We rent out robot cells to machine shops, which use them to load lathes and mills and to grind castings. We need a six-axis industrial robot arm, without its control cabinet, that survives renters who are hard on it.

1. Volume is 500 arms a year, at a works price of at most €17,000 each.
2. It carries 30 kg at the tool flange, with a reach of 1,617 mm to the wrist centre. At other times it carries a 15 kg tool and part whose centre lies 150 mm ahead of the flange.
3. It holds 30 kg at full stretch for as long as a renter leaves it there, at 40 °C and without fans, which clog.
4. Speed is at least 160°/s on the first three axes and 400°/s on the last three.
5. The base axis turns ±180°, so that one arm serves machines all round it.
6. It repeats within ±0.1 mm.
7. The last 250 mm of forearm behind the wrist centre enters a 200 × 200 mm machine door.
8. It weighs at most 280 kg and lifts on four M12 eyes.
9. Against coolant and grinding dust, the body meets IP65 and the wrist IP67.
10. Our floor plates have four M16 anchors on a 300 mm square, and two 12 mm dowels 162 mm ahead of its centre and 112 mm to each side. Tools fit ISO 9409-1-50-4-M6. The cabinet lead ends in a size 24B heavy-duty connector.
11. 24 signal wires (30 V, 0.5 A) and two 8 mm air lines (8 bar) run to the forearm.
12. If the base axis runs into its end stop at full speed, only cheap pieces need changing.
13. One person can free any axis by hand with the cabinet dead. No single electrical fault may release a brake.
14. Any motor can be changed on site without parting the arm's joints.

The maker is a machine builder with its own machining shop. Tooling for any one piece may cost at most €8,000, and the shop can't grind gear teeth.

## Design

## What full stretch asks of each joint

I split the reach into 160 mm from A1 to the shoulder, a 780 mm upper arm, and a forearm 660 mm long whose axis lies 150 mm above the elbow: 160 + 780 + √(660² + 150²) = 1,617 mm. The flange lies 110 mm beyond the wrist centre.

- **A2:** the payload gives 30 × 9.81 × 1.57 = 460 Nm. The arm's own weight adds about 640 Nm, an estimate, so the motor must hold 1,100 Nm without a time limit.
- **A3:** 30 × 9.81 × 0.79 = 230 Nm, and about 350 Nm with the arm's weight.
- **A4 and A5:** the 15 kg tool is the worse case, at 15 × 9.81 × 0.26 = 38 Nm.
- **A1:** no standing load. The stretched arm has about 175 kg m² of inertia, so a start to 204°/s in 0.3 s takes about 2,100 Nm.

Each kilogram at the wrist costs 14 Nm at A2. That decides where aluminium pays.

## Where the motors go

| Choice | Taken | Alternative | Why it loses |
|---|---|---|---|
| Shoulder | Motor and reducer alone | Spring balancer | On a 100 mm crank it needs 1,100 / 0.1 = 11 kN, and adds pivots that wear and cost money |
| Base axis | Motor 117 mm off the axis, hollow reducer | Motor on the axis | It fills the centre, so 15 cables and hoses must wrap round the outside through a full turn |
| Upper arm | One side only | Fork round the shoulder | A second cheek covers the A2 motor, which must come off on site |
| Wrist drives | Motors across the forearm, belts to A5's axis | Motor directly on A5 | A 112 mm motor outside a cheek at 58 mm makes the forearm 170 + 89 = 259 mm wide; the door is 200 |
| Wrist drives | As above | Nested shafts from the elbow | They fit the door, but the extra shafts, bearings and bevel gears work against the price |

## Torque, speed and bearings

| Axis | Motor × ratio, before losses | Reducer, rated / peak | Motor speed at full joint speed |
|---|---|---|---|
| A1 | 9.6 × 122.5 = 1,176 Nm | 980 / 2,450 Nm | 4,165 rpm at 204°/s |
| A2 | 11.1 × 145.6 = 1,616 Nm | 1,225 / 3,060 Nm | 4,514 rpm at 186°/s |
| A3 | 6.4 × 121 = 774 Nm | 600 / 1,500 Nm | 3,670 rpm at 182°/s |
| A4 | 2.4 × 63.75 = 153 Nm | 99 / 280 Nm | 5,228 rpm at 492°/s |
| A5 | 1.3 × 66.7 = 87 Nm | 51 / 127 Nm | 5,000 rpm at 450°/s |
| A6 | 1.3 × 50 = 65 Nm | 33 / 73 Nm | 5,875 rpm at 705°/s |

The three large motors may run at 5,000 rpm and the three small ones at 6,000.

A2 is the tight one. With about 22% lost in the gearing, the A1 motor would hold 9.6 × 145.6 × 0.78 = 1,090 Nm there, which leaves nothing. I keep its 130 mm frame but ask for a Ø70 mm rotor. At 16 kPa of air-gap shear it gives 16,000 × π/2 × 0.070² × 0.093 = 11.5 Nm, and its plate value of 11.1 Nm holds 1,260 Nm at the joint.

A1's reducer bearings carry about 1,400 Nm of standing tilt, an estimate, against a limit of 2,450 Nm that the controller guards. A4's crossed roller bearing carries about 220 Nm against 580.

A5 turns in a preloaded crossed roller ring in the left cheek. The ball bearing in the right cheek floats, so the two can't fight over the wrist's sideways position.

A1's spur pair has 27 and 90 teeth of module 2. Its 0.08 mm of backlash becomes 0.08 / 90 / 36.75 × 1,617 = 0.04 mm at the wrist. The teeth are finish-hobbed in steel already tempered to 30 HRC, because the shop can't correct them by grinding after a later hardening.

## A full turn, and still a hard stop

A fixed stop has width and would eat into ±180°. So a pin under the turret meets a dog that swings aside. The dog reaches a polyurethane buffer at 181.5° and solid steel at 183.4°.

At full speed the arm holds ½ × 175 × 3.56² = 1.1 kJ. The pin is S355, 26 mm thick, and is struck 24.5 mm from its root. It folds at about 26³/6 × 510 / 24.5 = 61 kN. Pin and buffers are the pieces meant to be changed. At that force the arm stops at 61,000 × 0.16 / 175 = 56 rad/s², and the 30 kg alone tilts A4's bearing by 30 × 1.73 × 56 × 0.54 = 1,570 Nm against 580. So the pin must fold at a lower force over a longer way, or the reducer's maker must allow that shock. The bracket's dowels share the blow unequally, so a runaway test must show that they hold.

## Castings and the pieces round them

Base, turret and upper arm are iron: they sit near the floor or set the stiffness, and aluminium would bend more than twice as far in the same outline. From the elbow outward the castings are aluminium, since iron would weigh about 2.7 times as much there.

At 500 a year, sand patterns suit the tooling limit. Casting asks for about 1.5° of draft on most outer walls and 3 mm of stock on machined faces.

| Pieces | Material | Process |
|---|---|---|
| Base, turret, upper arm | Ductile iron | Sand cast, machined, painted |
| Elbow housing and cover, forearm, side covers, wrist body | A356 | Sand cast, machined, painted |
| Gears and pinions of A1 and A4 | 42CrMo4, 30 HRC | Turned, finish-hobbed |
| A4 hub, A5 and support housings, tool flange | 42CrMo4, 30 HRC | Turned, seal tracks ground |
| Shafts, cable tube and sleeve, trunnion and its cap, A5 cover, bearing sleeve and retainer, clamp and seal rings, seal carrier, shaft washers | C45 | Turned; seal tracks and some bearing seats ground |
| Pulleys and discs, sliding flanges, cable anchor, small covers | 6061-T6 | Turned or milled |
| Stop bracket; dog; pin | C45; 42CrMo4; S355 | Milled from bar |
| Plates; straps and clamps | S235; DC01 | Laser cut; cut and bent |
| Gaskets | NBR | Die cut |
| Cable bush; arm caps | Acetal; TPE | Turned; moulded |
| Brake board | FR4 | Etched, components placed |

Motors, reducers, bearings, mitre gears, belts, seals, connectors and conduit are bought. A5 and A6 each have a 400 W motor of the same type.

## Cables through four moving joints

The arm's 15 lines rise through a fixed tube of 57 mm bore on A1's axis, and twist over half a metre. The leads of A3 to A6, the user lead and the air lines then run in one conduit, clamped outside the arm, where it can be replaced. Seven lines pass A4 through a 28 mm sleeve and are clipped on both sides, so the twist stays between the clips.

A board on the base releases the brakes. An enable button closes a relay, and an axis button switches a transistor in series with it, so one failed switch opens nothing at rest. But a shorted transistor frees its axis as soon as the enable button is held for another, so the board must check all six before its relay closes, and reopen the relay before a brake can let go if one shorts later; the model has no such check yet. When the cabinet is dead, a battery pack feeds the board through a 24 V rescue socket.

The board's lead, and the cabinet lead that brings its unswitched 24 V, carry that 24 V beside the brake wires. Between plain wires one short would bypass both switches and let the arm fall on someone. So each brake wire in the board's lead has a screen of its own, tied to 0 V, which a damaged wire meets first. The cabinet lead isn't part of the arm, and must be ordered with the same screens. The board's lead is 7 mm thick: its ten wires of up to 1.5 mm make a bundle of 3.81 × 1.5 = 5.7 mm, and the sheath adds 1.2 mm.

The same short can still happen between the connector's pins or the board's tracks. Before release, both must be laid out so that 0 V lies between the unswitched 24 V and each brake, and between one brake and the next.

## Building and servicing it

1. Bolt the A1 reducer into the turret, set the turret on the base, and push in the cable tube.
2. Fit the A1 motor, the A2 drive and the upper arm.
3. Build the elbow with its two drives on a bench, then bolt it on.
4. Add the forearm. Set the wrist body in the fork, and build A5 in through the left cheek.
5. Fit the A6 drive, wrist motors, belts, harness and covers; grease, and zero each axis.

Every motor withdraws from its own side with its pinion, input gear or pulley. The arm must be propped first, because the brake leaves with the motor.

## Check against the brief

| Need | Verdict |
|---|---|
| 1 Price | Not costed; quotes are due before release. Sand castings, hobbed gears, belts, one type of wrist motor and no balancer serve it |
| 2 Payload and reach | Met: 30 kg, 1,617 mm; about 40 Nm at A5 with the 15 kg tool, against 51 |
| 3 Long hold | To be tested; the A2 motor's plate value gives 1,260 Nm at the joint against 1,100 |
| 4 Speed | Met: at least 182°/s and 450°/s |
| 5 Full turn | Met: ±180° |
| 6 Repeatability | To be tested |
| 7 Door | Met: 178 × 131 mm |
| 8 Mass, lifting | Mass met: 252 kg. Lifting not shown: a pose must be found that keeps the centre of mass between the four M12 threads, 150 mm apart along the arm |
| 9 Sealing | To be tested |
| 10 Interfaces | Met: 18 mm holes on a 300 mm square, 12 mm dowel holes at 162 and 112 mm, flange with four M6 on 50 mm, size 24B connector |
| 11 Services | Met: 24 poles of 30 V and 0.5 A, two 8 mm air lines with 10 bar fittings |
| 12 Stop | Missed by the sum for A4's bearing, 1,570 Nm against 580; to be tested once the pin is softer |
| 13 Brake release | Missed for a shorted transistor while the enable button is held, and for a short between the connector's pins, the board's tracks or the wires of a cabinet lead without screens, which would bypass the relay and transistor; the rest is to be tested |
| 14 Motor change | Met: all six come out with the reducers still bolted in |
| Tooling limit | Not costed; each pattern and mould needs a price first |
| No tooth grinding | Met: the shop's own four gears are finish-hobbed |

The compromises I accept:

- With the full 30 kg, the load's centre may lie only about 50 mm beyond the flange: (51 − 3) / (30 × 9.81) − 0.11 m, with about 3 Nm for the wrist's own weight.
- The A2 motor must be ordered against a data sheet that gives 11.1 Nm uncooled at 40 °C.
- The cabinet lead must be ordered with a screen round each brake wire, tied to 0 V.
- The conduit's shoulder loop tightens to about 110 mm radius at the end of A2's travel, an estimate, so its life needs a test.
- The controller slows any move that would tilt A1's reducer bearings by more than 2,450 Nm.
- The model still lacks a softer stop pin, the board's check of its transistors, and the layouts of the connector's pins and the board's tracks.

design.py (build123d, millimetres) builds the pieces and their assembly, and ends with product, the parts list, where each made piece names the folder of its shop programs. Its other words: bodies: what moves as one, the first standing still; joins: how the copies of a body hold; joints: a tree, each at 0 in the pose drawn; couples: gears, screws, belts and cables; followers: pushed along until they touch; cables: drawn only; order: each copy with the way it comes from, and how far; show: about six seconds of the product at work; stands: false if it is held, hung or bolted down; mounted: what a wall, door or bench holds; pushed: stays until it is moved on; yearly: how many are made in a year; spec: the ratings, loads, sizes and flows of such a product; drives: what moves each axis; tools: tool points with their payload; tolerances: datums, sizes and fits that matter, by piece. Part 1 of 5:

FILE: design.py
"""Six-axis industrial arm, 30 kg payload, 1617 mm reach. It faces -x; the open motors point to -y."""

import math
from collections import namedtuple
from functools import cache

from build123d import *


# ---------------------------------------------------------------- axes and pose
A2_X, A2_Z = -160, 490
ARM_LENGTH = 780
A4_RISE = 150
FOREARM_LENGTH = 660
NOSE_LENGTH = 110
A2_POSE, A5_POSE = -15, 25  # forward and down count positive
RANGES = {"A1": (-180, 180), "A2": (-99, 156), "A3": (-200, 75), "A4": (-180, 180), "A5": (-135, 135), "A6": (-360, 360)}

X, Y, Z, ORIGIN = Vector(1, 0, 0), Vector(0, 1, 0), Vector(0, 0, 1), Vector(0, 0, 0)
SHOULDER = Pos(A2_X, 0, A2_Z) * Rot(0, -A2_POSE, 0)
ELBOW = SHOULDER * Pos(0, 0, ARM_LENGTH)
FORK = ELBOW * Pos(-FOREARM_LENGTH, 0, A4_RISE)
WRIST = FORK * Rot(0, -A5_POSE, 0)

# ---------------------------------------------------------------- shop standards
STOCK = 3  # on cast faces that are machined
DRAFT = 1.5  # cast walls lean away from their parting, which leaves a faint ridge
LEAD_IN = 0.5
GASKET, GASKET_GAP = 1, 0.8  # free and squeezed
CORD, GROOVE_DEPTH, GROOVE_WIDTH = 2, 1.6, 2.6  # O-rings, squeezed by a fifth
RIDGE_FALL = 1.2  # degrees, on flat ends that stand across a parting
PITCH = {3: 0.5, 4: 0.7, 5: 0.8, 6: 1, 8: 1.25, 10: 1.5, 12: 1.75}
TAP_DRILL = {3: 2.5, 4: 3.3, 5: 4.2, 6: 5, 8: 6.8, 10: 8.5, 12: 10.2}
CLEARANCE = {3: 3.4, 4: 4.5, 5: 5.5, 6: 6.6, 8: 9, 10: 11, 12: 13.5}
HEAD = {3: 5.5, 4: 7, 5: 8.5, 6: 10, 8: 13, 10: 16, 12: 18}  # ISO 4762
COUNTERBORE = {3: 6, 4: 8, 5: 10, 6: 11, 8: 15, 10: 18, 12: 20}
SOCKET = {3: 2.5, 4: 3, 5: 4, 6: 5, 8: 6, 10: 8, 12: 10}
SUNK_HEAD = 2.24  # ISO 10642, times the thread
KEYS = {12: (4, 4, 2.5), 14: (5, 5, 3), 19: (6, 6, 3.5), 24: (8, 7, 4)}  # DIN 6885: shaft: width, height, depth in the shaft
PLUG_THREAD, PLUG_PITCH, PLUG_DEPTH = 12, 1.5, 10
NIP = 0.1  # a clamp stands this far off its seat, so that it bears on the bearing's ring
CONDUIT_D, CLAMP_PITCH, BUSH_D, BUSH_LENGTH, BUSH_LIP = 42.5, 66, 46, 22, 2  # the harness's NW36 conduit, its clamps and their rubber bushes
CLAMP_PAD = (CLAMP_PITCH + 22, 28)
Gland = namedtuple("Gland", "d flats thread nut")  # all of pitch 1.5
M32, M40, M50, GLAND_PITCH, GLAND_PLAY = Gland(32, 36, 11, 0), Gland(40, 46, 14, 5), Gland(50, 55, 14, 6), 1.5, 0.5
MARK_W, MARK_DEPTH = 4, 2  # A2 to A6 are at zero when a key enters a slot in both links

# A feature's "way" points out of the metal, toward the tool.
Holes = namedtuple("Holes", "name way at d depth thread pitch blind sink sink_depth reamed over point", defaults=(0, 0, False, 0, 0, False, 0, 140))
Seat = namedtuple("Seat", "name way at d depth core fit over", defaults=(0, False, 0))  # round; core: the hole that is there before
Bore = namedtuple("Bore", "name way at d depth core")  # a seat that only a boring head reaches; its lead-in is cast
Spigot = namedtuple("Spigot", "name way at d depth around root", defaults=(0,))  # stands up from a shoulder that is cleared to the diameter "around"; root: the radius at its foot
Cone = namedtuple("Cone", "name way at d depth angle")  # a long lead-in at the mouth of a bore, at that angle to its axis
Flat = namedtuple("Flat", "name way at w h r over")  # a face or pocket floor, cleared to "over" above it


def sin(degrees):
    return math.sin(math.radians(degrees))


def cos(degrees):
    return math.cos(math.radians(degrees))


def tan(degrees):
    return math.tan(math.radians(degrees))


def face(at, way):
    """The plane through a point that looks one way."""
    return Plane(Vector(at), x_dir=Y - way * way.Y if abs(way.X) > 1e-6 else X, z_dir=way)


def side(y=0):
    """The side view's plane: its x and y are x and z."""
    return Plane.XZ.offset(-y)


def on(plane, points):
    return [plane.from_local_coords(Vector(*p)) for p in points]


def circle(pcd, count, start=0):
    return [(pcd / 2 * cos(start + 360 * k / count), pcd / 2 * sin(start + 360 * k / count)) for k in range(count)]


def corners(w, h, x=0, y=0):
    return [(x + i * w / 2, y + j * h / 2) for i, j in ((1, 1), (-1, 1), (-1, -1), (1, -1))]


def clock(r, angle, x=0, z=0):
    """A place in the side view, at an angle from straight up toward the rear."""
    return (x + r * sin(angle), z + r * cos(angle))


def tapped(name, plane, points, m, thread, through=0, over=0):
    """Tapped holes; blind ones are drilled three pitches deeper."""
    return Holes(name, plane.z_dir, on(plane, points), m, through or thread + 3 * PITCH[m], thread, PITCH[m], not through, over=over)


def clear(name, plane, points, m, depth, sunk=0, over=0):
    """Clearance holes, counterbored if sunk."""
    return Holes(name, plane.z_dir, on(plane, points), CLEARANCE[m], depth, sink=COUNTERBORE[m] * bool(sunk), sink_depth=sunk, over=over)


def countersunk(name, plane, points, m, depth):
    return Holes(name, plane.z_dir, on(plane, points), CLEARANCE[m], depth, sink=SUNK_HEAD * m)


def reamed(name, plane, points, d, depth, blind=True):
    return Holes(name, plane.z_dir, on(plane, points), d, depth, blind=blind, reamed=True)


def port(name, at, way, depth, over=2):
    """A grease port for a taper plug."""
    return Holes(name, way, [Vector(at)], PLUG_THREAD, depth, PLUG_DEPTH + 3, PLUG_PITCH, True, over=over, point=118)


def drill_size(holes):
    if not holes.thread:
        return holes.d
    return TAP_DRILL[holes.d] if holes.pitch == PITCH.get(holes.d) else holes.d - holes.pitch


# ---------------------------------------------------------------- sketches
def figure(plane, points):
    """A polygon; a third number rounds that corner."""
    with BuildSketch(plane) as sketch:
        Polygon(*[p[:2] for p in points], align=None)
        for p in points:
            if len(p) > 2:
                fillet(sketch.vertices().sort_by_distance((p[0], p[1], 0))[0], p[2])
    flat = sketch.sketch.face()
    return flat if flat.normal_at().dot(plane.z_dir) > 0 else -flat


def oblong(plane, w, h, r=0, at=((0, 0),), turn=0):
    """Rectangles with round corners, slots or discs."""
    with BuildSketch(plane) as sketch:
        with Locations(*at):
            if w == h == 2 * r:
                Circle(r)
            elif min(w, h) == 2 * r:
                SlotOverall(max(w, h), 2 * r, rotation=turn + 90 * (h > w))
            elif r:
                RectangleRounded(w, h, r, rotation=turn)
            else:
                Rectangle(w, h, rotation=turn)
    return sketch.sketch


def disc(plane, d, at=((0, 0),)):
    return oblong(plane, d, d, d / 2, at)


def sector(plane, r0, r1, first, last, r, x=0, z=0):
    """Part of a ring in the side view, between two clock angles."""
    with BuildSketch(plane) as sketch:
        with BuildLine():
            for radius in (r0, r1):
                ThreePointArc(*(clock(radius, a, x, z) for a in (first, (first + last) / 2, last)))
            for a in (first, last):
                Line(clock(r0, a, x, z), clock(r1, a, x, z))
        make_face()
        fillet(sketch.vertices(), r)
    return sketch.sketch


# ---------------------------------------------------------------- features
def turned(profile, plane=Plane.XY, mode=Mode.ADD):
    """Revolves (radius, height) points about the plane's normal."""
    revolve(figure(Plane(plane.origin, x_dir=plane.x_dir, z_dir=-plane.y_dir), profile), Axis(plane.origin, plane.z_dir), mode=mode)


def root(radius):
    """Rounds the inside corner in which the last feature meets the body."""
    fillet(edges(Select.NEW), radius)


def raised(sketch, way, height, draft=DRAFT, mode=Mode.ADD, foot=0):
    """A drafted boss with a round at its foot, or a pocket that narrows with depth."""
    for outline in sketch.faces():
        extrude(outline if outline.normal_at().dot(way) > 0 else -outline, height, taper=draft, mode=mode)
        if foot:
            root(foot)


def parted(sketch, way, ahead, behind=None, draft=DRAFT):
    """A body that is drafted both ways from the parting in which its sketch lies."""
    raised(sketch, way, ahead, draft)
    raised(sketch, -way, behind or ahead, draft)


def ridge(at, way, pull, reach):
    """Drafts a flat end that stands across the parting: it falls away on both sides."""
    fall = reach * tan(RIDGE_FALL)
    wedge = [(0, 0), (-fall, reach), (4, reach), (4, -reach), (-fall, -reach)]
    extrude(figure(Plane(at, x_dir=way, z_dir=way.cross(pull)), wedge), reach, both=True, mode=Mode.SUBTRACT)


def arc_block(low, top, r0, r1, first, last, r, x=0, z=0):
    """A drafted block along an arc, from y = low to y = top, where it has the sizes given."""
    grow = abs(top - low) * tan(DRAFT)
    turn = math.degrees(grow / r0)
    loft([sector(side(low), r0 - grow, r1 + grow, first - turn, last + turn, r + grow, x, z), sector(side(top), r0, r1, first, last, r, x, z)], ruled=True)


def blend(part, radius, where):
    """Fillets the sharp edges whose middles pass a test."""
    fillet([e for e in part.edges() if where(e @ 0.5) and crease(part.part, e)], radius)


def crease(solid, edge):
    faces = [f for f in solid.faces() if any(edge.is_same(e) for e in f.edges())]
    return len(faces) == 2 and faces[0].normal_at(edge @ 0.5).dot(faces[1].normal_at(edge @ 0.5)) < cos(10)


def hole_profile(holes):
    r, tip, top = holes.d / 2, drill_size(holes) / 2, holes.over + 0.01
    if holes.sink_depth:
        mouth = [(holes.sink / 2, top), (holes.sink / 2, -holes.sink_depth), (r, -holes.sink_depth)]
    elif holes.sink:
        mouth = [(holes.sink / 2, top), (holes.sink / 2, 0), (r, r - holes.sink / 2)]
    else:
        mouth = [(r, top)]
    if 0 < holes.thread < holes.depth:
        mouth += [(r, -holes.thread), (tip, -holes.thread)]
        r = tip
    return [(0, top), *mouth, (r, -holes.depth), (0, -holes.depth - holes.blind * r / tan(holes.point / 2))]


def seat_profile(seat):
    r, top = seat.d / 2, seat.over + 0.01
    mouth = [(r + LEAD_IN, top), (r + LEAD_IN, 0), (r, -LEAD_IN)] if seat.fit else [(r, top)]
    return [(0, top), *mouth, (r, -seat.depth), (0, -seat.depth)]


def spigot_profile(spigot):
    r, out = spigot.d / 2, spigot.around / 2
    foot = (r, -spigot.depth, spigot.root) if spigot.root else (r, -spigot.depth)
    return [(r - LEAD_IN - 1, 1), (out, 1), (out, -spigot.depth), foot, (r, -LEAD_IN)]


def cone_profile(cone):
    return [(0, 1), (cone.d / 2 + (cone.depth + 1) * tan(cone.angle), 1), (cone.d / 2 - tan(cone.angle), -cone.depth - 1), (0, -cone.depth - 1)]


def cutters(cut):
    """What a cut takes away."""
    if isinstance(cut, Flat):
        return [Solid.extrude(oblong(face(cut.at, cut.way), cut.w, cut.h, cut.r).face(), cut.way * cut.over)]
    if isinstance(cut, Bore):
        return cutters(Seat(*cut))
    if isinstance(cut, Holes):
        return [face(p, cut.way).location * solid_of(tuple(hole_profile(cut))) for p in cut.at]
    profile = {Seat: seat_profile, Spigot: spigot_profile, Cone: cone_profile}[type(cut)]
    return [face(cut.at, cut.way).location * solid_of(tuple(profile(cut)))]


def machine(*cuts):
    """Cuts faces and seats, and then holes, into the piece that is being built."""
    for kinds in ((Flat, Seat, Bore, Spigot, Cone), Holes):
        if tools := [tool for cut in cuts if isinstance(cut, kinds) for tool in cutters(cut)]:
            add(tools, mode=Mode.SUBTRACT)


@cache
def solid_of(profile):
    with BuildPart() as part:
        turned(profile)
    return part.part


def cord_seat(name, at, way, bore, core, cord=CORD):
    """A step at the mouth of a bore, in which an O-ring seals on the spigot."""
    return Seat(name, way, Vector(at), bore + GROOVE_DEPTH * cord, GROOVE_WIDTH * cord / CORD, core)


def cord_groove(r, low):
    """For an O-ring, in the profile of a spigot of that radius."""
    floor = round(r + PILOT_PLAY / 2 - GROOVE_DEPTH, 2)
    return [(r, low), (floor, low), (floor, low + GROOVE_WIDTH), (r, low + GROOVE_WIDTH)]


def clamp_holes(plane, over=0, depth=10):
    """For a harness clamp, which spans the plane's x."""
    return tapped("harness clamp", plane, [(-CLAMP_PITCH / 2, 0), (CLAMP_PITCH / 2, 0)], 6, depth, over=over)


def skim(name, at, way, d, core=0, over=STOCK + 2):
    """A round face, cleared of its stock."""
    return Seat(name, way, Vector(at) + way * over, d, over, core)


# stator, rotor: their outer diameters, where these are not the frame's usual ones.
Motor = namedtuple("Motor", "name frame flange body length cap cap_length pilot pilot_height pcd bolt shaft shaft_length key tap plug neck stator rotor", defaults=(0, 0, 0))
MOTOR_130 = Motor("A1", 130, 12, 122, 172, 84, 47, 110, 6, 145, 8, 24, 55, 36, 8, 46)
MOTOR_130L = MOTOR_130._replace(name="A2", neck=26, stator=112, rotor=70)  # a wide rotor, to hold the outstretched arm without a fan
MOTOR_100 = Motor("A3", 100, 10, 96, 178, 84, 45, 95, 3, 115, 8, 19, 45, 28, 6, 42)
MOTOR_80 = Motor("A4", 80, 8, 80, 90, 60, 34, 70, 3, 90, 6, 19, 35, 25, 5, 16)
MOTOR_60 = Motor("Wrist", 60, 7, 60, 88, 52, 24, 50, 3, 70, 5, 14, 30, 20, 4, 14)
SHOULDER_RISE = 0.5  # of a shaft's shoulder above its motor's pilot

# Depths count from the output face. front: where the case begins; near and far: the faces of its flange; dowel: it clocks the output, and goes in as deep as it is thick;
# hub: a wave generator's shaft; sunk: the counterbores in the case.
Reducer = namedtuple("Reducer", "output bore length body front flange near far pcd count bolt start pattern tap thread ratio dowel dowel_at hub sunk", defaults=(0, 0))
THREE_GROUPS = (270, 30, 150)  # of a carrier's screws
RV_100C = Reducer(176, 71, 73, 199, 5, 250, 5, 55, 228, 14, 10, 0, circle(135, 9, 10), 12, 20, 36.75, 10, circle(135, 1, 30), sunk=30)
RV_125N = Reducer(160, 28, 80, 186, 8, 222, 32, 50, 204, 16, 10, 11.25,
                  [(r * cos(g + a), r * sin(g + a)) for g in THREE_GROUPS for r, a in ((64, -39), (64, -13), (64, 13), (64, 39), (42, -25), (42, 25))], 10, 18, 145.6, 10, [(0, 55)])
RV_60N = Reducer(132, 24, 70, 152, 7, 183, 28, 44, 168, 16, 8, 11.25,
                 [(r * cos(g + a + 180), r * sin(g + a + 180)) for g in THREE_GROUPS for r, a in ((50, -32), (50, 0), (50, 32), (29, 0))], 10, 18, 121, 10, [(0, -45)])
WAVE_32 = Reducer(115, 34, 53, 112, 11, 142, 11, 35, 132, 12, 5, 15, circle(100, 16, 11.25), 5, 9, 51, 6, [(42, 0)], 48)  # hat type: the circular spline is the output
WAVE_20 = Reducer(52, 18, 40, 64, 3, 92, 14, 26, 83, 12, 4, 15, circle(42, 8, 22.5), 4, 8, 50, 4, [(21, 0)], 22)
# A gear set without case and bearing. spline, width, pilot: the circular spline; boss, bore, foot: the cup's bottom; rise: from its face to the circular spline.
GearSet = namedtuple("GearSet", "spline width pilot case_pattern bolt cup boss bore foot rise pattern tap ratio dowel dowel_at")
CUP_25 = GearSet(85, 10, 67, circle(75, 16), 4, 63.5, 40, 20, 3, 24, circle(30, 8, 22.5), 6, 50, 3, [(17, 0)])
PILOT_PLAY = 0.04  # comes off every spigot
PIN_GRIP = 0.02  # on the shank of a diamond pin
RING_GRIP, JOURNAL_GRIP = 0.03, 0.02  # off the seat of a bearing's outer ring that is pressed in, and on the journal of such an inner ring


def motor_bolts(motor):
    return circle(motor.pcd, 4, 45)


def case_bolts(unit):
    return circle(unit.pcd, unit.count, unit.start)


def dowel_hole(name, plane, unit):
    return reamed(name, plane, unit.dowel_at, unit.dowel, unit.dowel + 2)


# ================================================================ base
FOOT, FOOT_CORNER, FOOT_TOP, FOOT_RELIEF, FOOT_PAD = 356, 24, 25, 8, 86
ANCHOR_SQUARE, ANCHOR_HOLE, ANCHOR_SEAT = 300, 18, 36  # for M16 anchors
DRUM_FOOT_R, DRUM_TOP_R, DRUM_TOP, DRUM_WALL = 163, 156, 187, 15
DECK_R, DECK_TOP, DECK_UNDER = 138, 196, 167
A1_FACE = 193  # the A1 carrier stands here
BOX_END, BOX_WIDTH, BOX_TOP, BOX_WALL = 225, 202, 185, 13
HATCH_W, HATCH_LOW, HATCH_HIGH = 156, 34, 164
FLOOR_HOLE_R, FLOOR_RING_R, FLOOR_FACE, FLOOR_PCD = 128, 148, 5.8, 278
TUBE_D, TUBE_BORE, TUBE_FLANGE, TUBE_PCD = 65, 57, 98, 84
STOP_X, STOP_PAD_W, STOP_PAD_L, STOP_FACE = 196, 136, 44, 187
PANEL_MID = 97
PANEL = face((BOX_END, 0, PANEL_MID), X)
PANEL_SCREWS = [(y, z) for y in (-88, 88) for z in (-72, 0, 76)] + [(y, z) for y in (-30, 30) for z in (-72, 76)]
STOP_SCREWS, STOP_DOWELS, STOP_DOWEL = [(-8, -55), (-8, 55)], [(11, -55), (11, 55)], 12
STOP_DOWEL_ZONE = 0.02  # both dowels take the blow, so both are round, and their holes lie within a zone of this diameter
DOG_PIVOT = 203
BASE_EARTH = Vector(77, 14, DECK_UNDER)
CORNER_RECESS, CORNER_FLOOR, ANCHOR_FACE = 80, 23, 21.5
ZERO_PIN, ZERO_PIN_AT = 8, circle(292, 1, -30)  # A1 is at zero when a pin drops through the turret's rim into the base
# A1's grease sinks between the carrier and the cable tube into a gallery under the carrier, and leaves it by the drain
GALLERY_D, GALLERY_FLOOR, DRAIN_D, DRAIN_R, DRAIN_Z = 94, A1_FACE - 4, 10, 41, 175
BASE_CEILING, POST_H, POSTS = DECK_UNDER + 2, 80, [(-35, -114), (-35, 114)]  # the posts carry the clips that anchor the harness below A1
BASE_DOWELS = [(-ANCHOR_SQUARE / 2 - 12, y) for y in (-112, 112)]

BASE_CUTS = [
    *[Flat("foot pad", -Z, Vector(x, y, 0), FOOT_PAD + 24, FOOT_PAD + 24, 10, STOCK + 1) for x, y in corners(FOOT - FOOT_PAD, FOOT - FOOT_PAD)],
    skim("floor ring", (0, 0, FLOOR_FACE), -Z, 2 * FLOOR_RING_R + 6, 2 * FLOOR_HOLE_R - 6, FLOOR_FACE),
    skim("carrier screws' face", (0, 0, DECK_UNDER), -Z, 176, 50),
    tapped("bottom plate", face((0, 0, FLOOR_FACE), -Z), circle(FLOOR_PCD, 8, 22.5), 5, 9),
    tapped("cable tube", face((0, 0, DECK_UNDER), -Z), circle(TUBE_PCD, 4, 45), 5, 10),
    Cone("O-ring's lead-in", -Z, Z * DECK_UNDER, TUBE_D, 2, 30),
    tapped("earth", face(BASE_EARTH, -Z), [(0, 0)], 5, 10),
    Holes("foot dowels", -Z, [Vector(x, y, 0) for x, y in BASE_DOWELS], 12, FOOT_TOP + 1, reamed=True),
    skim("deck", (0, 0, DECK_TOP), Z, 2 * DECK_R + 6, 50),
    Seat("A1 carrier pilot", Z, Z * DECK_TOP, RV_100C.output, DECK_TOP - A1_FACE, 50, True),
    Seat("grease gallery", Z, Z * A1_FACE, GALLERY_D, A1_FACE - GALLERY_FLOOR, 50),
    Seat("cable tube bore", Z, Z * GALLERY_FLOOR, TUBE_D, GALLERY_FLOOR - DECK_UNDER + 1, TUBE_D - 9, True),
    Flat("stop pad", Z, Vector(STOP_X, 0, STOP_FACE), STOP_PAD_L + 10, STOP_PAD_W + 10, 10, STOCK + 2),
    *[skim("anchor seat", (x, y, ANCHOR_FACE), Z, ANCHOR_SEAT) for x, y in corners(ANCHOR_SQUARE, ANCHOR_SQUARE)],
    Holes("anchors", Z, on(face(Z * ANCHOR_FACE, Z), corners(ANCHOR_SQUARE, ANCHOR_SQUARE)), ANCHOR_HOLE, ANCHOR_FACE),
    Holes("A1 carrier", Z, on(face(Z * A1_FACE, -Z), RV_100C.pattern), CLEARANCE[RV_100C.tap], A1_FACE - DECK_UNDER),
    dowel_hole("A1 dowel", face(Z * A1_FACE, -Z), RV_100C)._replace(way=Z),
    Holes("A1 grease way", Z, [Vector(0, DRAIN_R, GALLERY_FLOOR)], DRAIN_D, GALLERY_FLOOR - DRAIN_Z + 2, blind=True, over=A1_FACE - GALLERY_FLOOR),
    reamed("A1 zero pin", face(Z * DRUM_TOP, Z), ZERO_PIN_AT, ZERO_PIN, 10),
    tapped("stop bracket", face((STOP_X, 0, STOP_FACE), Z), STOP_SCREWS, 10, 15),
    reamed("stop dowels", face((STOP_X, 0, STOP_FACE), Z), STOP_DOWELS, STOP_DOWEL, 14),
    Holes("room for the pivot's tip", Z, [Vector(DOG_PIVOT, 0, STOP_FACE)], CLEARANCE[10], 6, blind=True),
    Flat("panel face", X, PANEL.origin, BOX_WIDTH + 20, BOX_TOP + 14, 10, STOCK + 4),
    tapped("electrical plate", PANEL, PANEL_SCREWS, 5, 9),
]
DRAIN = Vector(0, DRUM_TOP_R + 0.5, DRAIN_Z)
BASE_DRILLINGS = [port("A1 drain", DRAIN, Y, 18), Holes("A1 drain way", Y, [DRAIN], DRAIN_D, DRUM_TOP_R - DRAIN_R - 0.5, blind=True, point=118),
                  tapped("harness posts", face(Z * BASE_CEILING, -Z), POSTS, 6, 13, over=1)]


@cache
def base_outside():
    with BuildPart() as part:
        raised(oblong(Plane.XY.offset(FOOT_RELIEF), FOOT, FOOT, FOOT_CORNER), Z, FOOT_TOP - FOOT_RELIEF)
        fillet(part.edges().group_by(Axis.Z)[-1], 3)
        raised(oblong(Plane.XY.offset(CORNER_FLOOR), CORNER_RECESS, CORNER_RECESS, 12, corners(FOOT - FOOT_CORNER, FOOT - FOOT_CORNER)), Z, 4, -10, Mode.SUBTRACT)
        turned([(0, FOOT_RELIEF), (DRUM_FOOT_R + 8, FOOT_RELIEF), (DRUM_FOOT_R + 7, FOOT_TOP - 0.5), (DRUM_FOOT_R, FOOT_TOP + 0.5, 5), (DRUM_TOP_R, DRUM_TOP, 7),
                (DECK_R + 0.5, DRUM_TOP, 3), (DECK_R, DECK_TOP + STOCK), (0, DECK_TOP + STOCK)])
        add(base_box())
        blend(part, 8, lambda p: 110 < p.X < 135 and 40 < p.Z < 170)
        raised(oblong(Plane.XY.offset(BOX_TOP - 1), STOP_PAD_L, STOP_PAD_W, 6, [(STOP_X, 0)]), Z, STOP_FACE + STOCK - BOX_TOP + 1, 5, foot=1.5)
        raised(oblong(Plane.XY.offset(FOOT_RELIEF), FOOT_PAD, FOOT_PAD, FOOT_CORNER, corners(FOOT - FOOT_PAD, FOOT - FOOT_PAD)), -Z, FOOT_RELIEF + STOCK, 5)
        raised(disc(Plane.XY.offset(FOOT_RELIEF), 2 * FLOOR_RING_R), -Z, FOOT_RELIEF - FLOOR_FACE + STOCK, 5)
    return part.part


def base_box():
    end = BOX_END + STOCK + 2.8
    with BuildPart() as part:
        raised(oblong(Plane.XY.offset(FOOT_RELIEF), end - 60, BOX_WIDTH + 6, 0, [((end + 60) / 2, 0)]), Z, BOX_TOP - FOOT_RELIEF, 1.2)
        fillet(part.edges().group_by(Axis.Z)[-1].filter_by(Axis.X), 8)
    return part.part


@cache
def base_room():
    low, ceiling = FOOT_TOP - 1, BASE_CEILING
    with BuildPart() as part:
        turned([(0, -1), (FLOOR_HOLE_R, -1), (FLOOR_HOLE_R + 1, low, 3), (DRUM_FOOT_R - DRUM_WALL, low, 6), (DRUM_TOP_R - DRUM_WALL, ceiling, 12), (86, ceiling),
                (82, DECK_UNDER - STOCK), (TUBE_D / 2 - STOCK, DECK_UNDER - STOCK), (TUBE_D / 2 - STOCK - 1, DECK_TOP + STOCK + 1), (0, DECK_TOP + STOCK + 1)])
        hatch = face((100, 0, (HATCH_LOW + HATCH_HIGH) / 2), X)
        extrude(oblong(hatch, HATCH_W, HATCH_HIGH - HATCH_LOW, 10), BOX_END - 88)
        extrude(oblong(hatch.shift_origin((100, 0, 95)), BOX_WIDTH - 2 * BOX_WALL, 140, 12), BOX_END - 116)
        extrude(disc(face((STOP_X, 0, HATCH_HIGH - 3), Z), 24, STOP_SCREWS), 8, mode=Mode.SUBTRACT)
        extrude(oblong(Plane.XY.offset(DECK_UNDER - STOCK), 22, 90, 8, [(0, 120)]), 10, mode=Mode.SUBTRACT)  # a rib under the drain
        extrude(oblong(Plane.XY.offset(DECK_UNDER - 8), 26, 40, 10, [(0, 145)]), 15, mode=Mode.SUBTRACT)
    return part.part


@cache
def make_base():
    with BuildPart() as part:
        add(base_outside())
        add(base_room(), mode=Mode.SUBTRACT)
        machine(*BASE_CUTS, *BASE_DRILLINGS)
    return part.part


# ================================================================ turret
TURRET_FACE = A1_FACE + RV_100C.far
RIM_R, RIM_LOW, RIM_HIGH = 158, 250, 272
TURRET_R, TURRET_TOP = 132, 322
LUG_X, LUG_END, LUG_W, LUG_H, LUG_Z = 75, 163, 42, 28, 265
STOP_PIN_R, STOP_PIN_D, STOP_PIN_LOW = 160, 26, 205
PIN_FLANGE, PIN_FLANGE_T, PIN_SUNK = (RV_100C.flange / 2 + 2, RIM_R - 1, 24), 14, 3  # inner and outer radius, half angle
PIN_SEAT = face(Z * TURRET_FACE, -Z)
PIN_SCREWS, PIN_DOWELS = ([clock(r, 270 + s * a) for s in (-1, 1)] for r, a in ((146, 12), (143, 20)))
CHEEK_R, CHEEK_LEFT, CHEEK_RIGHT, CHEEK_FOOT, CHEEK_RIM, CHEEK_FLOOR = 120, -38, 42, 51, 10, -15
FRONT_SLOPE, REAR_SLOPE, RECESS_STEP = 41, 60, 4
A2_FACE, A2_MOTOR_FACE, A2_PAD = 95, -76, 142
A2_SEAT = A2_FACE - RV_125N.far
A1_MODULE, A1_PINION_TEETH, A1_GEAR_TEETH = 2, 27, 90
A1_OFFSET = A1_MODULE * (A1_PINION_TEETH + A1_GEAR_TEETH) / 2
A1_MOTOR_FACE, A1_PAD, A1_PAD_T, A1_BOSS_R = 347, 134, 12, 57
GEAR_ROOM_TOP, PINION_ROOM_D, PINION_ROOM_FLOOR = 303, 64, 277
Ring = namedtuple("Ring", "bore outer width")
BEARING_6816, TUBE_SEAL = Ring(80, 100, 10), Ring(TUBE_D, 80, 8)
A2_STOP_R, A2_BLOCK_ANGLE, BUFFER_D, BUFFER_H, BUFFER_SCREW, A2_BUFFER_FACE = 138, 24, 24, 20, 8, 66
STOP_MARGIN = 7  # degrees from a block's end at the limit to its buffer's centre
BLOCK_GAP, APPROACH_D, APPROACH_ANGLE = 4, 48, 6  # a lug is milled down to its buffers' seats wherever the arm's block passes over it
A2_BUFFER_ANGLES = (-RANGES["A2"][0] + A2_BLOCK_ANGLE + STOP_MARGIN, 360 - RANGES["A2"][1] - A2_BLOCK_ANGLE - STOP_MARGIN)
TIE_PAD, TIE_PITCH, TIE_H = (30, 16), 14, 4
A2_TIES = [(0, 90, 0), (-90, 0, 90), (0, -90, 0)]  # from the A2 axis, and their turn
A2_AXIS = Vector(A2_X, 0, A2_Z)
SLOPE_WAY = Vector(sin(REAR_SLOPE), 0, cos(REAR_SLOPE))
SLOPE_DOWN = Vector(cos(REAR_SLOPE), 0, -sin(REAR_SLOPE))
SLOPE = face(A2_AXIS + SLOPE_WAY * (CHEEK_R + 2) + SLOPE_DOWN * 152, SLOPE_WAY)
SLOPE_W, SLOPE_L, SLOPE_WINDOW = 76, 160, (52, 128)
SLOPE_SCREWS = [(u, v) for u in (-32, 32) for v in (-72, 0, 72)]
A1_MOTOR_AT = Vector(0, -A1_OFFSET, A1_MOTOR_FACE)
A1_PORT, A2_PORT = Vector(0, -A1_OFFSET - A1_BOSS_R - 3, 303), Vector(A2_X - CHEEK_R, 0, A2_Z + 40)
A1_OUTLET = Vector(-92, -30, TURRET_TOP + 7)
CONDUIT_AT, GLAND_AT, NUT_ROOM = (0, -30), (0, 32), (M50.flats + 3, 56, 10)  # on the slope
CLAMP_RIB, CLAMP_RIB_AT, CLAMP_RIB_TOP = (62, 24), (36, 95), TURRET_TOP + 4
CLAMP_TURN = 30  # the clamp leads the conduit outward, past the upper arm
RIB_FACE = Plane((*CLAMP_RIB_AT, CLAMP_RIB_TOP - CLAMP_RIB_AT[1] * tan(RIDGE_FALL)), x_dir=Y * cos(RIDGE_FALL) - Z * sin(RIDGE_FALL), z_dir=Z * cos(RIDGE_FALL) + Y * sin(RIDGE_FALL))
TURRET_CLAMP = Plane(RIB_FACE.location * Rot(0, 0, -CLAMP_TURN))


def tie_holes(ties, x=0, z=0):
    return [(x + u + s * TIE_PITCH / 2 * cos(turn), z + v + s * TIE_PITCH / 2 * sin(turn)) for u, v, turn in ties for s in (-1, 1)]


def buffer_cuts(r, angles, y, x=0, z=0):
    at = on(side(y), [clock(r, a, x, z) for a in angles])
    ahead = on(side(y), [clock(r, a + s * APPROACH_ANGLE, x, z) for a, s in zip(angles, (-1, 1))])
    return [*(skim("buffer seat", p, Y, BUFFER_D + 2, over=BUFFER_H + 4) for p in at), *(skim("block's approach", p, Y, APPROACH_D, over=BUFFER_H + 4) for p in ahead),
            Holes("buffers", Y, at, BUFFER_SCREW, 21, 17, PITCH[BUFFER_SCREW], True)]


TURRET_CUTS = [
    skim("A1 case face", Z * TURRET_FACE, -Z, RV_100C.flange + 10, 186, STOCK + 4),
    Flat("stop pin's seat", -Z, Vector(-138, 0, TURRET_FACE), 64, 156, 10, STOCK + 4),
    Seat("A1 case pilot", -Z, Z * TURRET_FACE, RV_100C.body, RV_100C.length - RV_100C.far + GROOVE_DEPTH, 186, True),
    skim("gear room's ceiling", Z * GEAR_ROOM_TOP, -Z, 124, 56),
    Seat("centre gear bearing", -Z, Z * GEAR_ROOM_TOP, BEARING_6816.outer, BEARING_6816.width, 56, True),
    Seat("inner ring relief", -Z, Z * (GEAR_ROOM_TOP + BEARING_6816.width), 94, 1, 56),
    Seat("tube seal", -Z, Z * (GEAR_ROOM_TOP + BEARING_6816.width + 1), TUBE_SEAL.outer, TUBE_SEAL.width, 56, True),
    Seat("tube way", -Z, Z * (GEAR_ROOM_TOP + BEARING_6816.width + 1 + TUBE_SEAL.width), TUBE_D + 3, 8, 56),
    tapped("A1 case", face(Z * TURRET_FACE, -Z), case_bolts(RV_100C), RV_100C.bolt, 18),
    tapped("stop pin", PIN_SEAT, PIN_SCREWS, 12, 17),
    reamed("stop pin's dowels", PIN_SEAT, PIN_DOWELS, STOP_DOWEL, 18),
    reamed("A1 zero pin", face(Z * (RIM_LOW - 1), Z), ZERO_PIN_AT, ZERO_PIN, RIM_HIGH + 7 - RIM_LOW, False)._replace(way=-Z),
    Flat("A1 motor face", Z, A1_MOTOR_AT - Y * 8, A1_PAD + 7, A1_PAD + 2, 10, STOCK + 4),
    Flat("A1 motor face beside the cheek", Z, A1_MOTOR_AT + Y * 56, A1_PAD + 10, 20, 5, STOCK + 4),
    Seat("A1 motor pilot", Z, A1_MOTOR_AT, MOTOR_130.pilot, MOTOR_130.pilot_height + GROOVE_DEPTH, PINION_ROOM_D - 8, True),
    tapped("A1 motor", face(A1_MOTOR_AT, Z), motor_bolts(MOTOR_130), MOTOR_130.bolt, 16),
    Flat("A2 zero mark", Z, Vector(A2_X, CHEEK_RIGHT / 2 + 2, A2_Z + CHEEK_R + MARK_DEPTH), MARK_W, CHEEK_RIGHT + 4, MARK_W / 2, MARK_DEPTH + 2),
    skim("A2 case face", A2_AXIS + Y * A2_SEAT, Y, 2 * CHEEK_R - 2, 170),
    Seat("A2 case pilot", Y, A2_AXIS + Y * A2_SEAT, RV_125N.body, RV_125N.length - RV_125N.far + GROOVE_DEPTH, 164, True),
    tapped("A2 case", face(A2_AXIS + Y * A2_SEAT, Y), case_bolts(RV_125N), RV_125N.bolt, 20),
    *buffer_cuts(A2_STOP_R, A2_BUFFER_ANGLES, A2_BUFFER_FACE, A2_X, A2_Z),
    Flat("A2 motor face", -Y, A2_AXIS + Y * A2_MOTOR_FACE, A2_PAD + 8, A2_PAD + 8, 10, STOCK + 1),
    Seat("A2 motor pilot", -Y, A2_AXIS + Y * A2_MOTOR_FACE, MOTOR_130.pilot, MOTOR_130.pilot_height + GROOVE_DEPTH, 96, True),
    tapped("A2 motor", face(A2_AXIS + Y * A2_MOTOR_FACE, -Y), motor_bolts(MOTOR_130), MOTOR_130.bolt, 16),
    Flat("relief at the plate's foot", SLOPE_WAY, SLOPE.origin + SLOPE_DOWN * (SLOPE_L / 2 - 6), SLOPE_W + 30, 24, 10, 15),
    Flat("plate face", SLOPE_WAY, SLOPE.origin, SLOPE_W + 30, SLOPE_L + 12, 10, STOCK + 1.5),
    Flat("lock nut's room", SLOPE_WAY, SLOPE.from_local_coords((*CONDUIT_AT, -11)), *NUT_ROOM, 11),
    tapped("turret plate", SLOPE, SLOPE_SCREWS, 4, 8),
]
TURRET_DRILLINGS = [
    *[tapped("lifting eyes", face((0, s * LUG_END, LUG_Z), Y * s), [(-LUG_X, 0), (LUG_X, 0)], 12, 20, over=1) for s in (-1, 1)],
    tapped("cable ties", side(CHEEK_FLOOR - TIE_H), tie_holes(A2_TIES, A2_X, A2_Z), 5, 7, over=1),
    clamp_holes(TURRET_CLAMP, 1),
    port("A1 grease", A1_PORT, -Y, A1_BOSS_R - PINION_ROOM_D / 2 + 6),
    port("A1 outlet", A1_OUTLET, Z, A1_OUTLET.Z - GEAR_ROOM_TOP + 1),
    port("A2 grease", A2_PORT, -X, 58),
]


def cheek_outline(r, rear, low, y=0):
    """The round about A2 with its front slope, closed by the rear slope or by an upright at x = rear."""
    front = clock(r, FRONT_SLOPE + 180, A2_X, A2_Z)
    back = clock(r, REAR_SLOPE if rear is None else 90, A2_X, A2_Z)
    with BuildSketch(side(y)) as sketch:
        with BuildLine():
            ThreePointArc(front, clock(r, 0, A2_X, A2_Z), back)
            Polyline(back, (back[0] + (back[1] - low) / tan(REAR_SLOPE) if rear is None else rear, low), (front[0] + (front[1] - low) / tan(FRONT_SLOPE), low), front)
        make_face()
        if rear is not None:
            fillet(sketch.vertices().group_by(Axis.Y)[0], 5)
    return sketch.sketch


def cheek():
    with BuildPart() as part:
        parted(cheek_outline(CHEEK_R + 0.5, None, 285), Y, 60)
        flare = [(CHEEK_LEFT, 640), (CHEEK_LEFT, 415, 150), (-CHEEK_FOOT - 5, 280), (CHEEK_FOOT + 5, 280), (CHEEK_RIGHT, 365, 100), (CHEEK_RIGHT, 640)]
        extrude(figure(Plane.YZ, flare), 320, both=True, mode=Mode.INTERSECT)
        blend(part, 3, lambda p: abs(p.Y) > 30 and p.Z > 295 and not -120 < p.X < -40 or p.Z > 560 and abs(p.Y) > 30)
    return part.part


def cheek_recess():
    inner = CHEEK_R - CHEEK_RIM - 2
    with BuildPart() as part:
        raised(cheek_outline(inner, A2_X + inner, TURRET_TOP + 3, CHEEK_FLOOR + RECESS_STEP), -Y, 50, -2.5)
        fillet(part.edges().group_by(Axis.Y)[-1], 4)
    return part.part


def turret_drums():
    with BuildPart() as part:
        turned([(0, RIM_LOW - 2), (RIM_R, RIM_LOW - 2), (RIM_R, RIM_HIGH, 3), (TURRET_R + 1, RIM_HIGH + 7, 6), (TURRET_R, TURRET_TOP - 3, 5), (TURRET_R - 22, TURRET_TOP + 3), (0, TURRET_TOP + 3)])
        ridge(Z * (RIM_LOW - 1), -Z, Y, 200)
        ridge(Z * (TURRET_TOP + 1), Z, Y, 200)
    return part.part


def a1_face_stock():
    low = TURRET_FACE - STOCK - 3
    with BuildPart() as part:
        _, outer, half = PIN_FLANGE
        extrude(disc(Plane.XY.offset(low - 1), RV_100C.flange + 4), 16)
        extrude(sector(Plane.XY.offset(low - 1), 115, outer, 268 - half, 272 + half, 5), 16, dir=Z)
        ridge(Z * low, -Z, Y, 170)
    return part.part


def guide_loop():
    top = A2_Z + CHEEK_R - 3
    with BuildPart() as part:
        parted(figure(side(), [(-125, top), (-40, top, 24), (-20, 500), (-60, 500)]), Y, 9, draft=6)
        window = figure(side(), [(-118, top - 14), (-52, top - 14, 12), (-36, 508), (-70, 520)])
        for way in (Y, -Y):
            raised(window, way, 10, -6, Mode.SUBTRACT)
    return part.part


def a1_pad():
    end = A1_OFFSET + A1_PAD / 2
    with BuildPart() as part:
        raised(oblong(side(), A1_PAD + 7, A1_PAD_T + STOCK + 7, 0, [(0, A1_MOTOR_FACE + (STOCK - A1_PAD_T) / 2)]), -Y, end, 1.1)
        blend(part, 10, lambda p: p.Y < 1 - end and abs(p.X) > 30)
    return part.part


@cache
def turret_outside():
    with BuildPart() as part:
        add(cheek())
        add(cheek_recess(), mode=Mode.SUBTRACT)
        raised(disc(side(CHEEK_FLOOR + RECESS_STEP + 1), 2 * (CHEEK_R - CHEEK_RIM + 3), [(A2_X, A2_Z)]), -Y, RECESS_STEP + 1, 15)
        add(turret_drums())
        add(a1_face_stock())
        add(guide_loop())
        # A1 motor's boss and pad
        turned([(0, 266), (34, 266), (A1_BOSS_R, 290, 14), (A1_BOSS_R, A1_MOTOR_FACE - 6), (0, A1_MOTOR_FACE - 6)], face((0, -A1_OFFSET, 0), Z))
        root(4)
        extrude(figure(Plane.XY.offset(300), [(-A1_BOSS_R + 0.5, -A1_OFFSET), (A1_BOSS_R - 0.5, -A1_OFFSET), (A1_BOSS_R + 4, -5), (-A1_BOSS_R - 4, -5)]), A1_MOTOR_FACE - 306)
        add(a1_pad())
        raised(disc(side(A1_PORT.Y + 14), 26, [(A1_PORT.X, A1_PORT.Z)]), -Y, 14, 8, foot=2)
        # the grease outlet's boss, lifting lugs, and the rib for the harness clamp
        raised(oblong(side(CHEEK_FLOOR + RECESS_STEP + 2), 26, 20, 4, [(A1_OUTLET.X, A1_OUTLET.Z - 9.5)]), -Y, CHEEK_FLOOR + RECESS_STEP + 14 - A1_OUTLET.Y)
        for s in (-1, 1):
            raised(oblong(side(s * 70), LUG_W + 4, LUG_H + 3, 4, [(-LUG_X, LUG_Z + 1), (LUG_X, LUG_Z + 1)]), Y * s, LUG_END - 70, 1.2, foot=2)
        rib_top = CLAMP_RIB_TOP - 30 * tan(RIDGE_FALL)
        raised(oblong(side(30), CLAMP_RIB[0] + 4, CLAMP_RIB[1], 3, [(CLAMP_RIB_AT[0], rib_top - CLAMP_RIB[1] / 2)]), Y, CLAMP_RIB_AT[1] + CLAMP_PAD[0] / 2 - 30, RIDGE_FALL)
        # A2 motor's pad, cable tie pads, reducer's ring, stop lug
        raised(oblong(side(CHEEK_FLOOR + 1), A2_PAD + 3, A2_PAD + 3, 10, [(A2_X, A2_Z)]), -Y, CHEEK_FLOOR + 1 - A2_MOTOR_FACE + STOCK, foot=4)
        for u, v, turn in A2_TIES:
            raised(oblong(side(CHEEK_FLOOR + 1), *TIE_PAD, TIE_PAD[1] / 2, [(A2_X + u, A2_Z + v)], turn), -Y, TIE_H + 1, 8, foot=2)
        raised(disc(side(CHEEK_RIGHT - 2), 2 * CHEEK_R - 9, [(A2_X, A2_Z)]), Y, A2_SEAT + STOCK - CHEEK_RIGHT + 2, 3)
        first, last = A2_BUFFER_ANGLES
        arc_block(CHEEK_RIGHT - 4, A2_BUFFER_FACE + 1.5, A2_STOP_R - 14.5, A2_STOP_R + 14.5, first - 6, last + 12, 9, A2_X, A2_Z)
        arc_block(A2_BUFFER_FACE, A2_BUFFER_FACE + BUFFER_H, A2_STOP_R - 10, A2_STOP_R + 10, first + 2, last - 2, 4, A2_X, A2_Z)
        # zero mark, grease boss, the plate's pad
        raised(oblong(side(0), 22, 14, 4, [(A2_X, A2_Z + CHEEK_R - 2)]), Y, CHEEK_RIGHT - 1, 1.5)
        turned([(0, -18), (16, -18), (13, 1), (0, 1)], face(A2_PORT, -X))
        ridge(A2_PORT, -X, Y, 14)
        pad = [SLOPE.origin + SLOPE_WAY * h + SLOPE_DOWN * v for h, v in ((-8, -SLOPE_L / 2 - 6), (STOCK + 1, -SLOPE_L / 2 - 2), (STOCK + 1, SLOPE_L / 2 + 2), (-8, SLOPE_L / 2 + 6))]
        parted(figure(side(), [(p.X, p.Z) for p in pad]), Y, SLOPE_W / 2 - 0.5)
    return part.part

@cache
def turret_rooms():
    """The gear room, with the pinion's room beside it and the cable way above it, and the A2 grease room."""
    ceiling, floor = GEAR_ROOM_TOP + 1, TURRET_TOP + 5
    with BuildPart() as lower:
        turned([(0, TURRET_FACE - 7), (RV_100C.body / 2 - STOCK - 0.5, TURRET_FACE - 7), (RV_100C.body / 2 - STOCK - 1.7, ceiling, 2), (60, ceiling), (57, GEAR_ROOM_TOP - STOCK),
                (31, GEAR_ROOM_TOP - STOCK), (30, floor + 8), (0, floor + 8)])
        turned([(0, PINION_ROOM_FLOOR - 1), (PINION_ROOM_D / 2, PINION_ROOM_FLOOR - 1, 3), (PINION_ROOM_D / 2 + 1, A1_MOTOR_FACE + 8), (0, A1_MOTOR_FACE + 8)], face((0, -A1_OFFSET, 0), Z))
        extrude(disc(Plane.XY.offset(ceiling), 20, [(A1_OUTLET.X + 2, A1_OUTLET.Y)]), -14)
        back = [SLOPE.origin - SLOPE_WAY * 14 + SLOPE_DOWN * v for v in (-70, 78)]
        extrude(figure(side(), [(-36, floor, 6), (back[1].X - 4, floor, 4), (back[1].X - 4, back[1].Z + 7), (back[0].X, back[0].Z, 3), (-36, back[0].Z - 22, 6)]), 27, both=True)
        pocket = [(-138, floor + 3, 6), (-28, floor + 3), (-28, 432, 6), (-58, 432, 8), (-84, 399, 30), (-126, 378, 30), (-174, 372, 5)]
        extrude(figure(side(-2), pocket), 27, dir=Y)
        extrude(oblong(SLOPE.offset(STOCK + 2), *SLOPE_WINDOW, 12), -STOCK - 22)
    with BuildPart() as upper:
        turned([(0, A2_SEAT + STOCK + 1), (RV_125N.body / 2 - STOCK, A2_SEAT + STOCK + 1), (RV_125N.body / 2 - STOCK - 1, 17), (86, 16), (85, 0, 5), (49, 0, 5),
                (50.5, A2_MOTOR_FACE - STOCK - 1), (0, A2_MOTOR_FACE - STOCK - 1)], face(A2_AXIS, Y))
    return lower.part, upper.part


@cache
def make_turret():
    with BuildPart() as part:
        add(turret_outside())
        add(turret_rooms(), mode=Mode.SUBTRACT)
        machine(*TURRET_CUTS, *TURRET_DRILLINGS)
    return part.part


# ================================================================ upper arm: A2 at the origin, A3 above it
ARM_FOOT_R, ARM_HEAD_R, ARM_WALL, ARM_PARTING = 112, 83, 9, 139
ARM_WIDTHS = [(140, 93), (270, 76), (440, 66), (600, 68), (700, 76)]  # height, half width
ARM_ENDS = (-ARM_FOOT_R - 6, ARM_LENGTH + ARM_HEAD_R + 6)
ARM_INNER, ARM_CREASE, ARM_BACK = (121, 131, 121), (140, 152, 140), (143, 238, 147)  # y at the foot, the middle and the head
ARM_TAPER, ARM_CHAMFER = 11, 7
A3_FACE, HUB_PILOT = 110, 3
A2_WEB, A3_WEB, RIB_T, HUB_BOSS_D = 117, 128, 12, 32
POCKET_FLOOR = 135
CAP_Z, CAP_D, CAP_HOLE, CAP_FACE = (286, 535), 60, 52, 132
A2_BLOCK, A3_BLOCK = (122, 151, A2_BUFFER_FACE + BLOCK_GAP), (117, 150, 97)  # inner and outer radius, face
A3_BLOCK_ANGLE = 21
CLAMP_Z = (380, 597)
Hub = namedtuple("Hub", "name z unit face web radius reach up")
HUBS = (Hub("A2", 0, RV_125N, A2_FACE, A2_WEB, ARM_FOOT_R, 138, 1), Hub("A3", ARM_LENGTH, RV_60N, A3_FACE, A3_WEB, ARM_HEAD_R, 142, -1))


def bow(ys, z):
    """y on a parabola along the arm, through its values at the foot, the middle and the head."""
    t = (z - ARM_ENDS[0]) / (ARM_ENDS[1] - ARM_ENDS[0])
    return ys[0] * (1 - t) * (1 - 2 * t) + 4 * ys[1] * t * (1 - t) + ys[2] * t * (2 * t - 1)


def clamp_face(z):
    return round(bow(ARM_BACK, z) + 6)


def hub_cuts(hub):
    centre, outward = Vector(0, hub.face, hub.z), face((0, hub.web, hub.z), Y)
    bolts = [Vector(p.X, hub.web, p.Z) for p in on(face(centre, Y), hub.unit.pattern)]
    return [
        skim(f"{hub.name} hub face", centre - Y * HUB_PILOT, -Y, hub.unit.output + 24 - 8 * (hub.up < 0)),
        Seat(f"{hub.name} carrier pilot", -Y, centre - Y * HUB_PILOT, hub.unit.output, HUB_PILOT, 0, True),
        dowel_hole(f"{hub.name} dowel", face(centre, Y), hub.unit)._replace(way=-Y),
        Holes(f"{hub.name} carrier", Y, [p + Y * 4 for p in bolts], CLEARANCE[hub.unit.tap], hub.web - hub.face + 4, sink=COUNTERBORE[hub.unit.tap], sink_depth=4, over=3),
        port(f"{hub.name} grease", outward.origin + Y * 20, Y, hub.web + 21 - hub.face),
    ]


def clamp_cuts(z):
    pad = face((0, clamp_face(z), z), Y)
    return [Flat("clamp pad", Y, pad.origin, CLAMP_PAD[0] + 10, CLAMP_PAD[1] + 6, 10, STOCK + 1), clamp_holes(pad, depth=9.6)]


ARM_CUTS = [
    *hub_cuts(HUBS[0]), *hub_cuts(HUBS[1]),
    *[cut for z in CAP_Z for cut in (skim("cap seat", (0, CAP_FACE, z), -Y, CAP_D + 2, CAP_HOLE - 10), Seat("cap hole", -Y, Vector(0, CAP_FACE, z), CAP_HOLE, ARM_WALL + 3, CAP_HOLE - 10, True))],
    Flat("A2 zero mark", -Y, Vector(0, A2_BLOCK[2] + MARK_DEPTH, sum(A2_BLOCK[:2]) / 2), MARK_W, 40, MARK_W / 2, MARK_DEPTH + 1),
    Flat("A3 zero mark", -Y, Vector(0, A3_BLOCK[2] + MARK_DEPTH, ARM_LENGTH - sum(A3_BLOCK[:2]) / 2), MARK_W, 44, MARK_W / 2, MARK_DEPTH + 1),
    *[cut for z in CLAMP_Z for cut in clamp_cuts(z)],
]


def arm_rim(place):
    """The arm's outline in the side view: foot, rear edge, head and front edge; place gives y and the inset for each height."""
    at = lambda r, angle, z=0: Vector(r * sin(angle), 0, z + r * cos(angle))
    foot, head = 83, 93  # where the edges leave the rounds
    low, high = at(ARM_FOOT_R, foot), at(ARM_HEAD_R, head, ARM_LENGTH)
    rear = Edge.make_spline([low, *(Vector(w, 0, z) for z, w in ARM_WIDTHS), high], [at(1, foot - 90), at(1, head - 90)])
    paths = [Edge.make_three_point_arc(at(ARM_FOOT_R, -foot), at(ARM_FOOT_R, 180), low), rear,
             Edge.make_three_point_arc(high, at(ARM_HEAD_R, 0, ARM_LENGTH), at(ARM_HEAD_R, -head, ARM_LENGTH))]
    runs = [[Vector(p.X - t.Z * inset, y, p.Z + t.X * inset) for k in range(13) for p, t in [(path @ (k / 12), path % (k / 12))] for y, inset in [place(p.Z)]] for path in paths]
    runs[1][0], runs[1][-1] = runs[0][-1], runs[2][0]
    runs.append([Vector(-p.X, p.Y, p.Z) for p in runs[1][::-1]])
    return [Edge.make_spline(run, parameters=list(range(13))) for run in runs]


def arm_bow(inner, back, ends):
    """What lies between the inner face and the back."""
    with BuildPart() as part:
        with BuildSketch(Plane.YZ):
            with BuildLine():
                curves = [Spline(*[(bow(ys, z) + shift, z) for z in (ends[0] + (ends[1] - ends[0]) * k / 6 for k in range(7))]) for ys, shift in ((ARM_INNER, inner), (ARM_BACK, -back))]
                for end in (0, 1):
                    Line(curves[0] @ end, curves[1] @ end)
            make_face()
        extrude(amount=130, both=True)
    return part.part


def arm_body():
    top = ARM_BACK[1] + 10
    lean = lambda z: (bow(ARM_CREASE, z) - ARM_PARTING) * tan(1.2)
    rims = [arm_rim(lambda z: (ARM_INNER[0] - 3, bow(ARM_INNER, z) + ARM_CHAMFER + 3.5 - ARM_INNER[0])), arm_rim(lambda z: (y := bow(ARM_INNER, z) + ARM_CHAMFER, (ARM_PARTING - y) * tan(DRAFT))),
            arm_rim(lambda z: (ARM_PARTING, 0)), arm_rim(lambda z: (bow(ARM_CREASE, z), lean(z))), arm_rim(lambda z: (top, lean(z) + (top - bow(ARM_CREASE, z)) * tan(ARM_TAPER)))]
    flanks = [Face.make_surface_from_curves(a, b) for below, above in zip(rims, rims[1:]) for a, b in zip(below, above)]
    with BuildPart() as part:
        add(Solid(Shell([*flanks, Face(Wire(rims[0])), Face(Wire(rims[-1]))])).fix())
        add(arm_bow(0, 0, ARM_ENDS), mode=Mode.INTERSECT)
    return part.part


@cache
def arm_outside():
    with BuildPart() as part:
        add(arm_body())
        for hub in HUBS:
            r, top = hub.unit.output / 2, hub.face - HUB_PILOT - STOCK
            skirt = min(r + 22, hub.radius - 8)
            turned([(0, top), (min(r + 8, skirt - 1.5), top), (min(r + 10, skirt - 1), 118), (skirt, 127), (skirt + 0.3, 132), (0, 132)], face((0, 0, hub.z), Y))
        for (r0, r1, y), angle, hub in zip((A2_BLOCK, A3_BLOCK), (A2_BLOCK_ANGLE, A3_BLOCK_ANGLE), HUBS):
            mid = 90 - 90 * hub.up
            arc_block(131, y, r0, r1, mid - angle, mid + angle, 4, 0, hub.z)
            root(4)
        for z in CLAMP_Z:
            raised(oblong(side(clamp_face(z) - 13), CLAMP_PAD[0] + 3, CLAMP_PAD[1] + 3, CLAMP_PAD[1] / 2 + 1.5, [(0, z)]), Y, 13 + STOCK, 6, foot=3)
    return part.part


def pocket_outline(hub, y):
    """The egg-shaped floor of a hub's pocket."""
    r = hub.radius - 14
    small = min(r - 10, 58)
    with BuildSketch(side(y)) as sketch:
        with BuildLine():
            tip = hub.reach - small
            a = 90 - math.degrees(math.asin((r - small) / tip))
            at = lambda radius, angle, z: (radius * sin(angle), hub.z + hub.up * (z + radius * cos(angle)))
            ThreePointArc(at(r, a, 0), at(r, 180, 0), at(r, -a, 0))
            ThreePointArc(at(small, a, tip), at(small, 0, tip), at(small, -a, tip))
            for s in (a, -a):
                Line(at(r, s, 0), at(small, s, tip))
        make_face()
    return sketch.sketch


def hub_pocket(hub):
    r, plane = min(hub.unit.output / 2, hub.radius - 15), face((0, 0, hub.z), Y)
    with BuildPart() as part:
        raised(pocket_outline(hub, POCKET_FLOOR), Y, 90, -DRAFT)
        fillet(part.edges().group_by(Axis.Y)[0], 3)
        turned([(0, hub.web + 2), (r - 3, hub.web + 2, 3), (r - 2, POCKET_FLOOR + 1), (0, POCKET_FLOOR + 1)], plane)
        for angle in (60, 180, 300):
            angle += 90 - 90 * hub.up
            raised(oblong(side(hub.web), RIB_T + 2, 130, 0, [clock(65, angle, 0, hub.z)], -angle), Y, POCKET_FLOOR + 6 - hub.web, 3, Mode.SUBTRACT)
        turned([(0, hub.web), (HUB_BOSS_D / 2 + 1, hub.web), (HUB_BOSS_D / 2, POCKET_FLOOR + 8), (0, POCKET_FLOOR + 8)], plane, Mode.SUBTRACT)
        turned([(0, hub.web + 20), (HUB_BOSS_D / 2 - 6, hub.web + 20), (HUB_BOSS_D / 2 - 5, hub.web + 30), (0, hub.web + 30)], plane)
    return part.part


@cache
def arm_room():
    ends = (HUBS[0].reach + ARM_WALL + 3, ARM_LENGTH - HUBS[1].reach - ARM_WALL - 3)
    width = Edge.make_spline([Vector(w, z) for z, w in ARM_WIDTHS])
    with BuildPart() as part:
        rooms = []
        for k in range(7):
            z = ends[0] + (ends[1] - ends[0]) * k / 6
            half = (width @ ((z - ARM_WIDTHS[0][0]) / (ARM_WIDTHS[-1][0] - ARM_WIDTHS[0][0]))).X - ARM_WALL - 0.5
            low, high = bow(ARM_INNER, z) + ARM_WALL, bow(ARM_BACK, z) - ARM_WALL
            narrow = half - (high - bow(ARM_CREASE, z)) * tan(ARM_TAPER)
            rooms.append(figure(Plane.XY.offset(z), [(half - 0.5, low, 10), (narrow, high, 8), (-narrow, high, 8), (0.5 - half, low, 10)]))
        loft(rooms)
        for hub, z in zip(HUBS, ends):
            add(hub_pocket(hub))
            extrude(oblong(Plane.XY.offset(z + 5 * hub.up), 76, 40, 16, [(0, 166)]), -55 * hub.up)
        extrude(disc(side(CAP_FACE - 8), CAP_HOLE - 2 * STOCK, [(0, z) for z in CAP_Z]), -24)
    return part.part


@cache
def make_upper_arm():
    with BuildPart() as part:
        add(arm_outside())
        add(arm_room(), mode=Mode.SUBTRACT)
        machine(*ARM_CUTS)
    return part.part


# ================================================================ elbow: A3 at the origin, A4 above it along x
ELBOW_FRONT, ELBOW_TOP, ELBOW_CHIN, ELBOW_WALL = -165, 252, 25, 6
CROWN_R, CROWN_Z, CROWN_HALF, CROWN_SLANT = 240, 140, 88, 21.5  # the flanks: an arc that runs out into a slope
NECK_R = 78
BARREL_R, BARREL_END, RECESS_R, RECESS_FLOOR = 103, 94, 88, 15
A3_SEAT, A3_MOTOR_FACE, A3_PAD = A3_FACE - RV_60N.far, -30, 108
A3_STOP_R, A3_BUFFER_FACE = 131, A3_BLOCK[2] - BLOCK_GAP
A3_BUFFER_ANGLES = (RANGES["A3"][1] + A3_BLOCK_ANGLE + STOP_MARGIN - 180, 180 + RANGES["A3"][0] - A3_BLOCK_ANGLE - STOP_MARGIN)
A3_TIES = [(0, -73, 0)]
A4_AXIS = Z * A4_RISE
NECK_FACE, A4_FACE, BULKHEAD, A4_MOTOR_FACE = -244, -231, -152, -131
A4_SEAT = A4_FACE + WAVE_32.far
A4_MODULE, A4_PINION_TEETH, A4_GEAR_TEETH = 1.5, 32, 40
A4_OFFSET = A4_MODULE * (A4_PINION_TEETH + A4_GEAR_TEETH) / 2
A4_MOTOR_AT = A4_AXIS + Vector(A4_MOTOR_FACE, 0, A4_OFFSET)
NECK_SEAL, SLEEVE_SEAL, SLEEVE_BORE = Ring(125, 145, 10), Ring(32, 42, 6), 28
CABLE_BUSH, ANCHOR, ANCHOR_FLANGE = Ring(26, 34, 10), Ring(26, 32, 59), (38, 2)  # they line the mouths of A4's cable way, in the elbow and in the forearm
COIL_CLIP = face((A4_MOTOR_FACE + STOCK, 0, 119), X)  # where the wrist's leads are anchored in the elbow
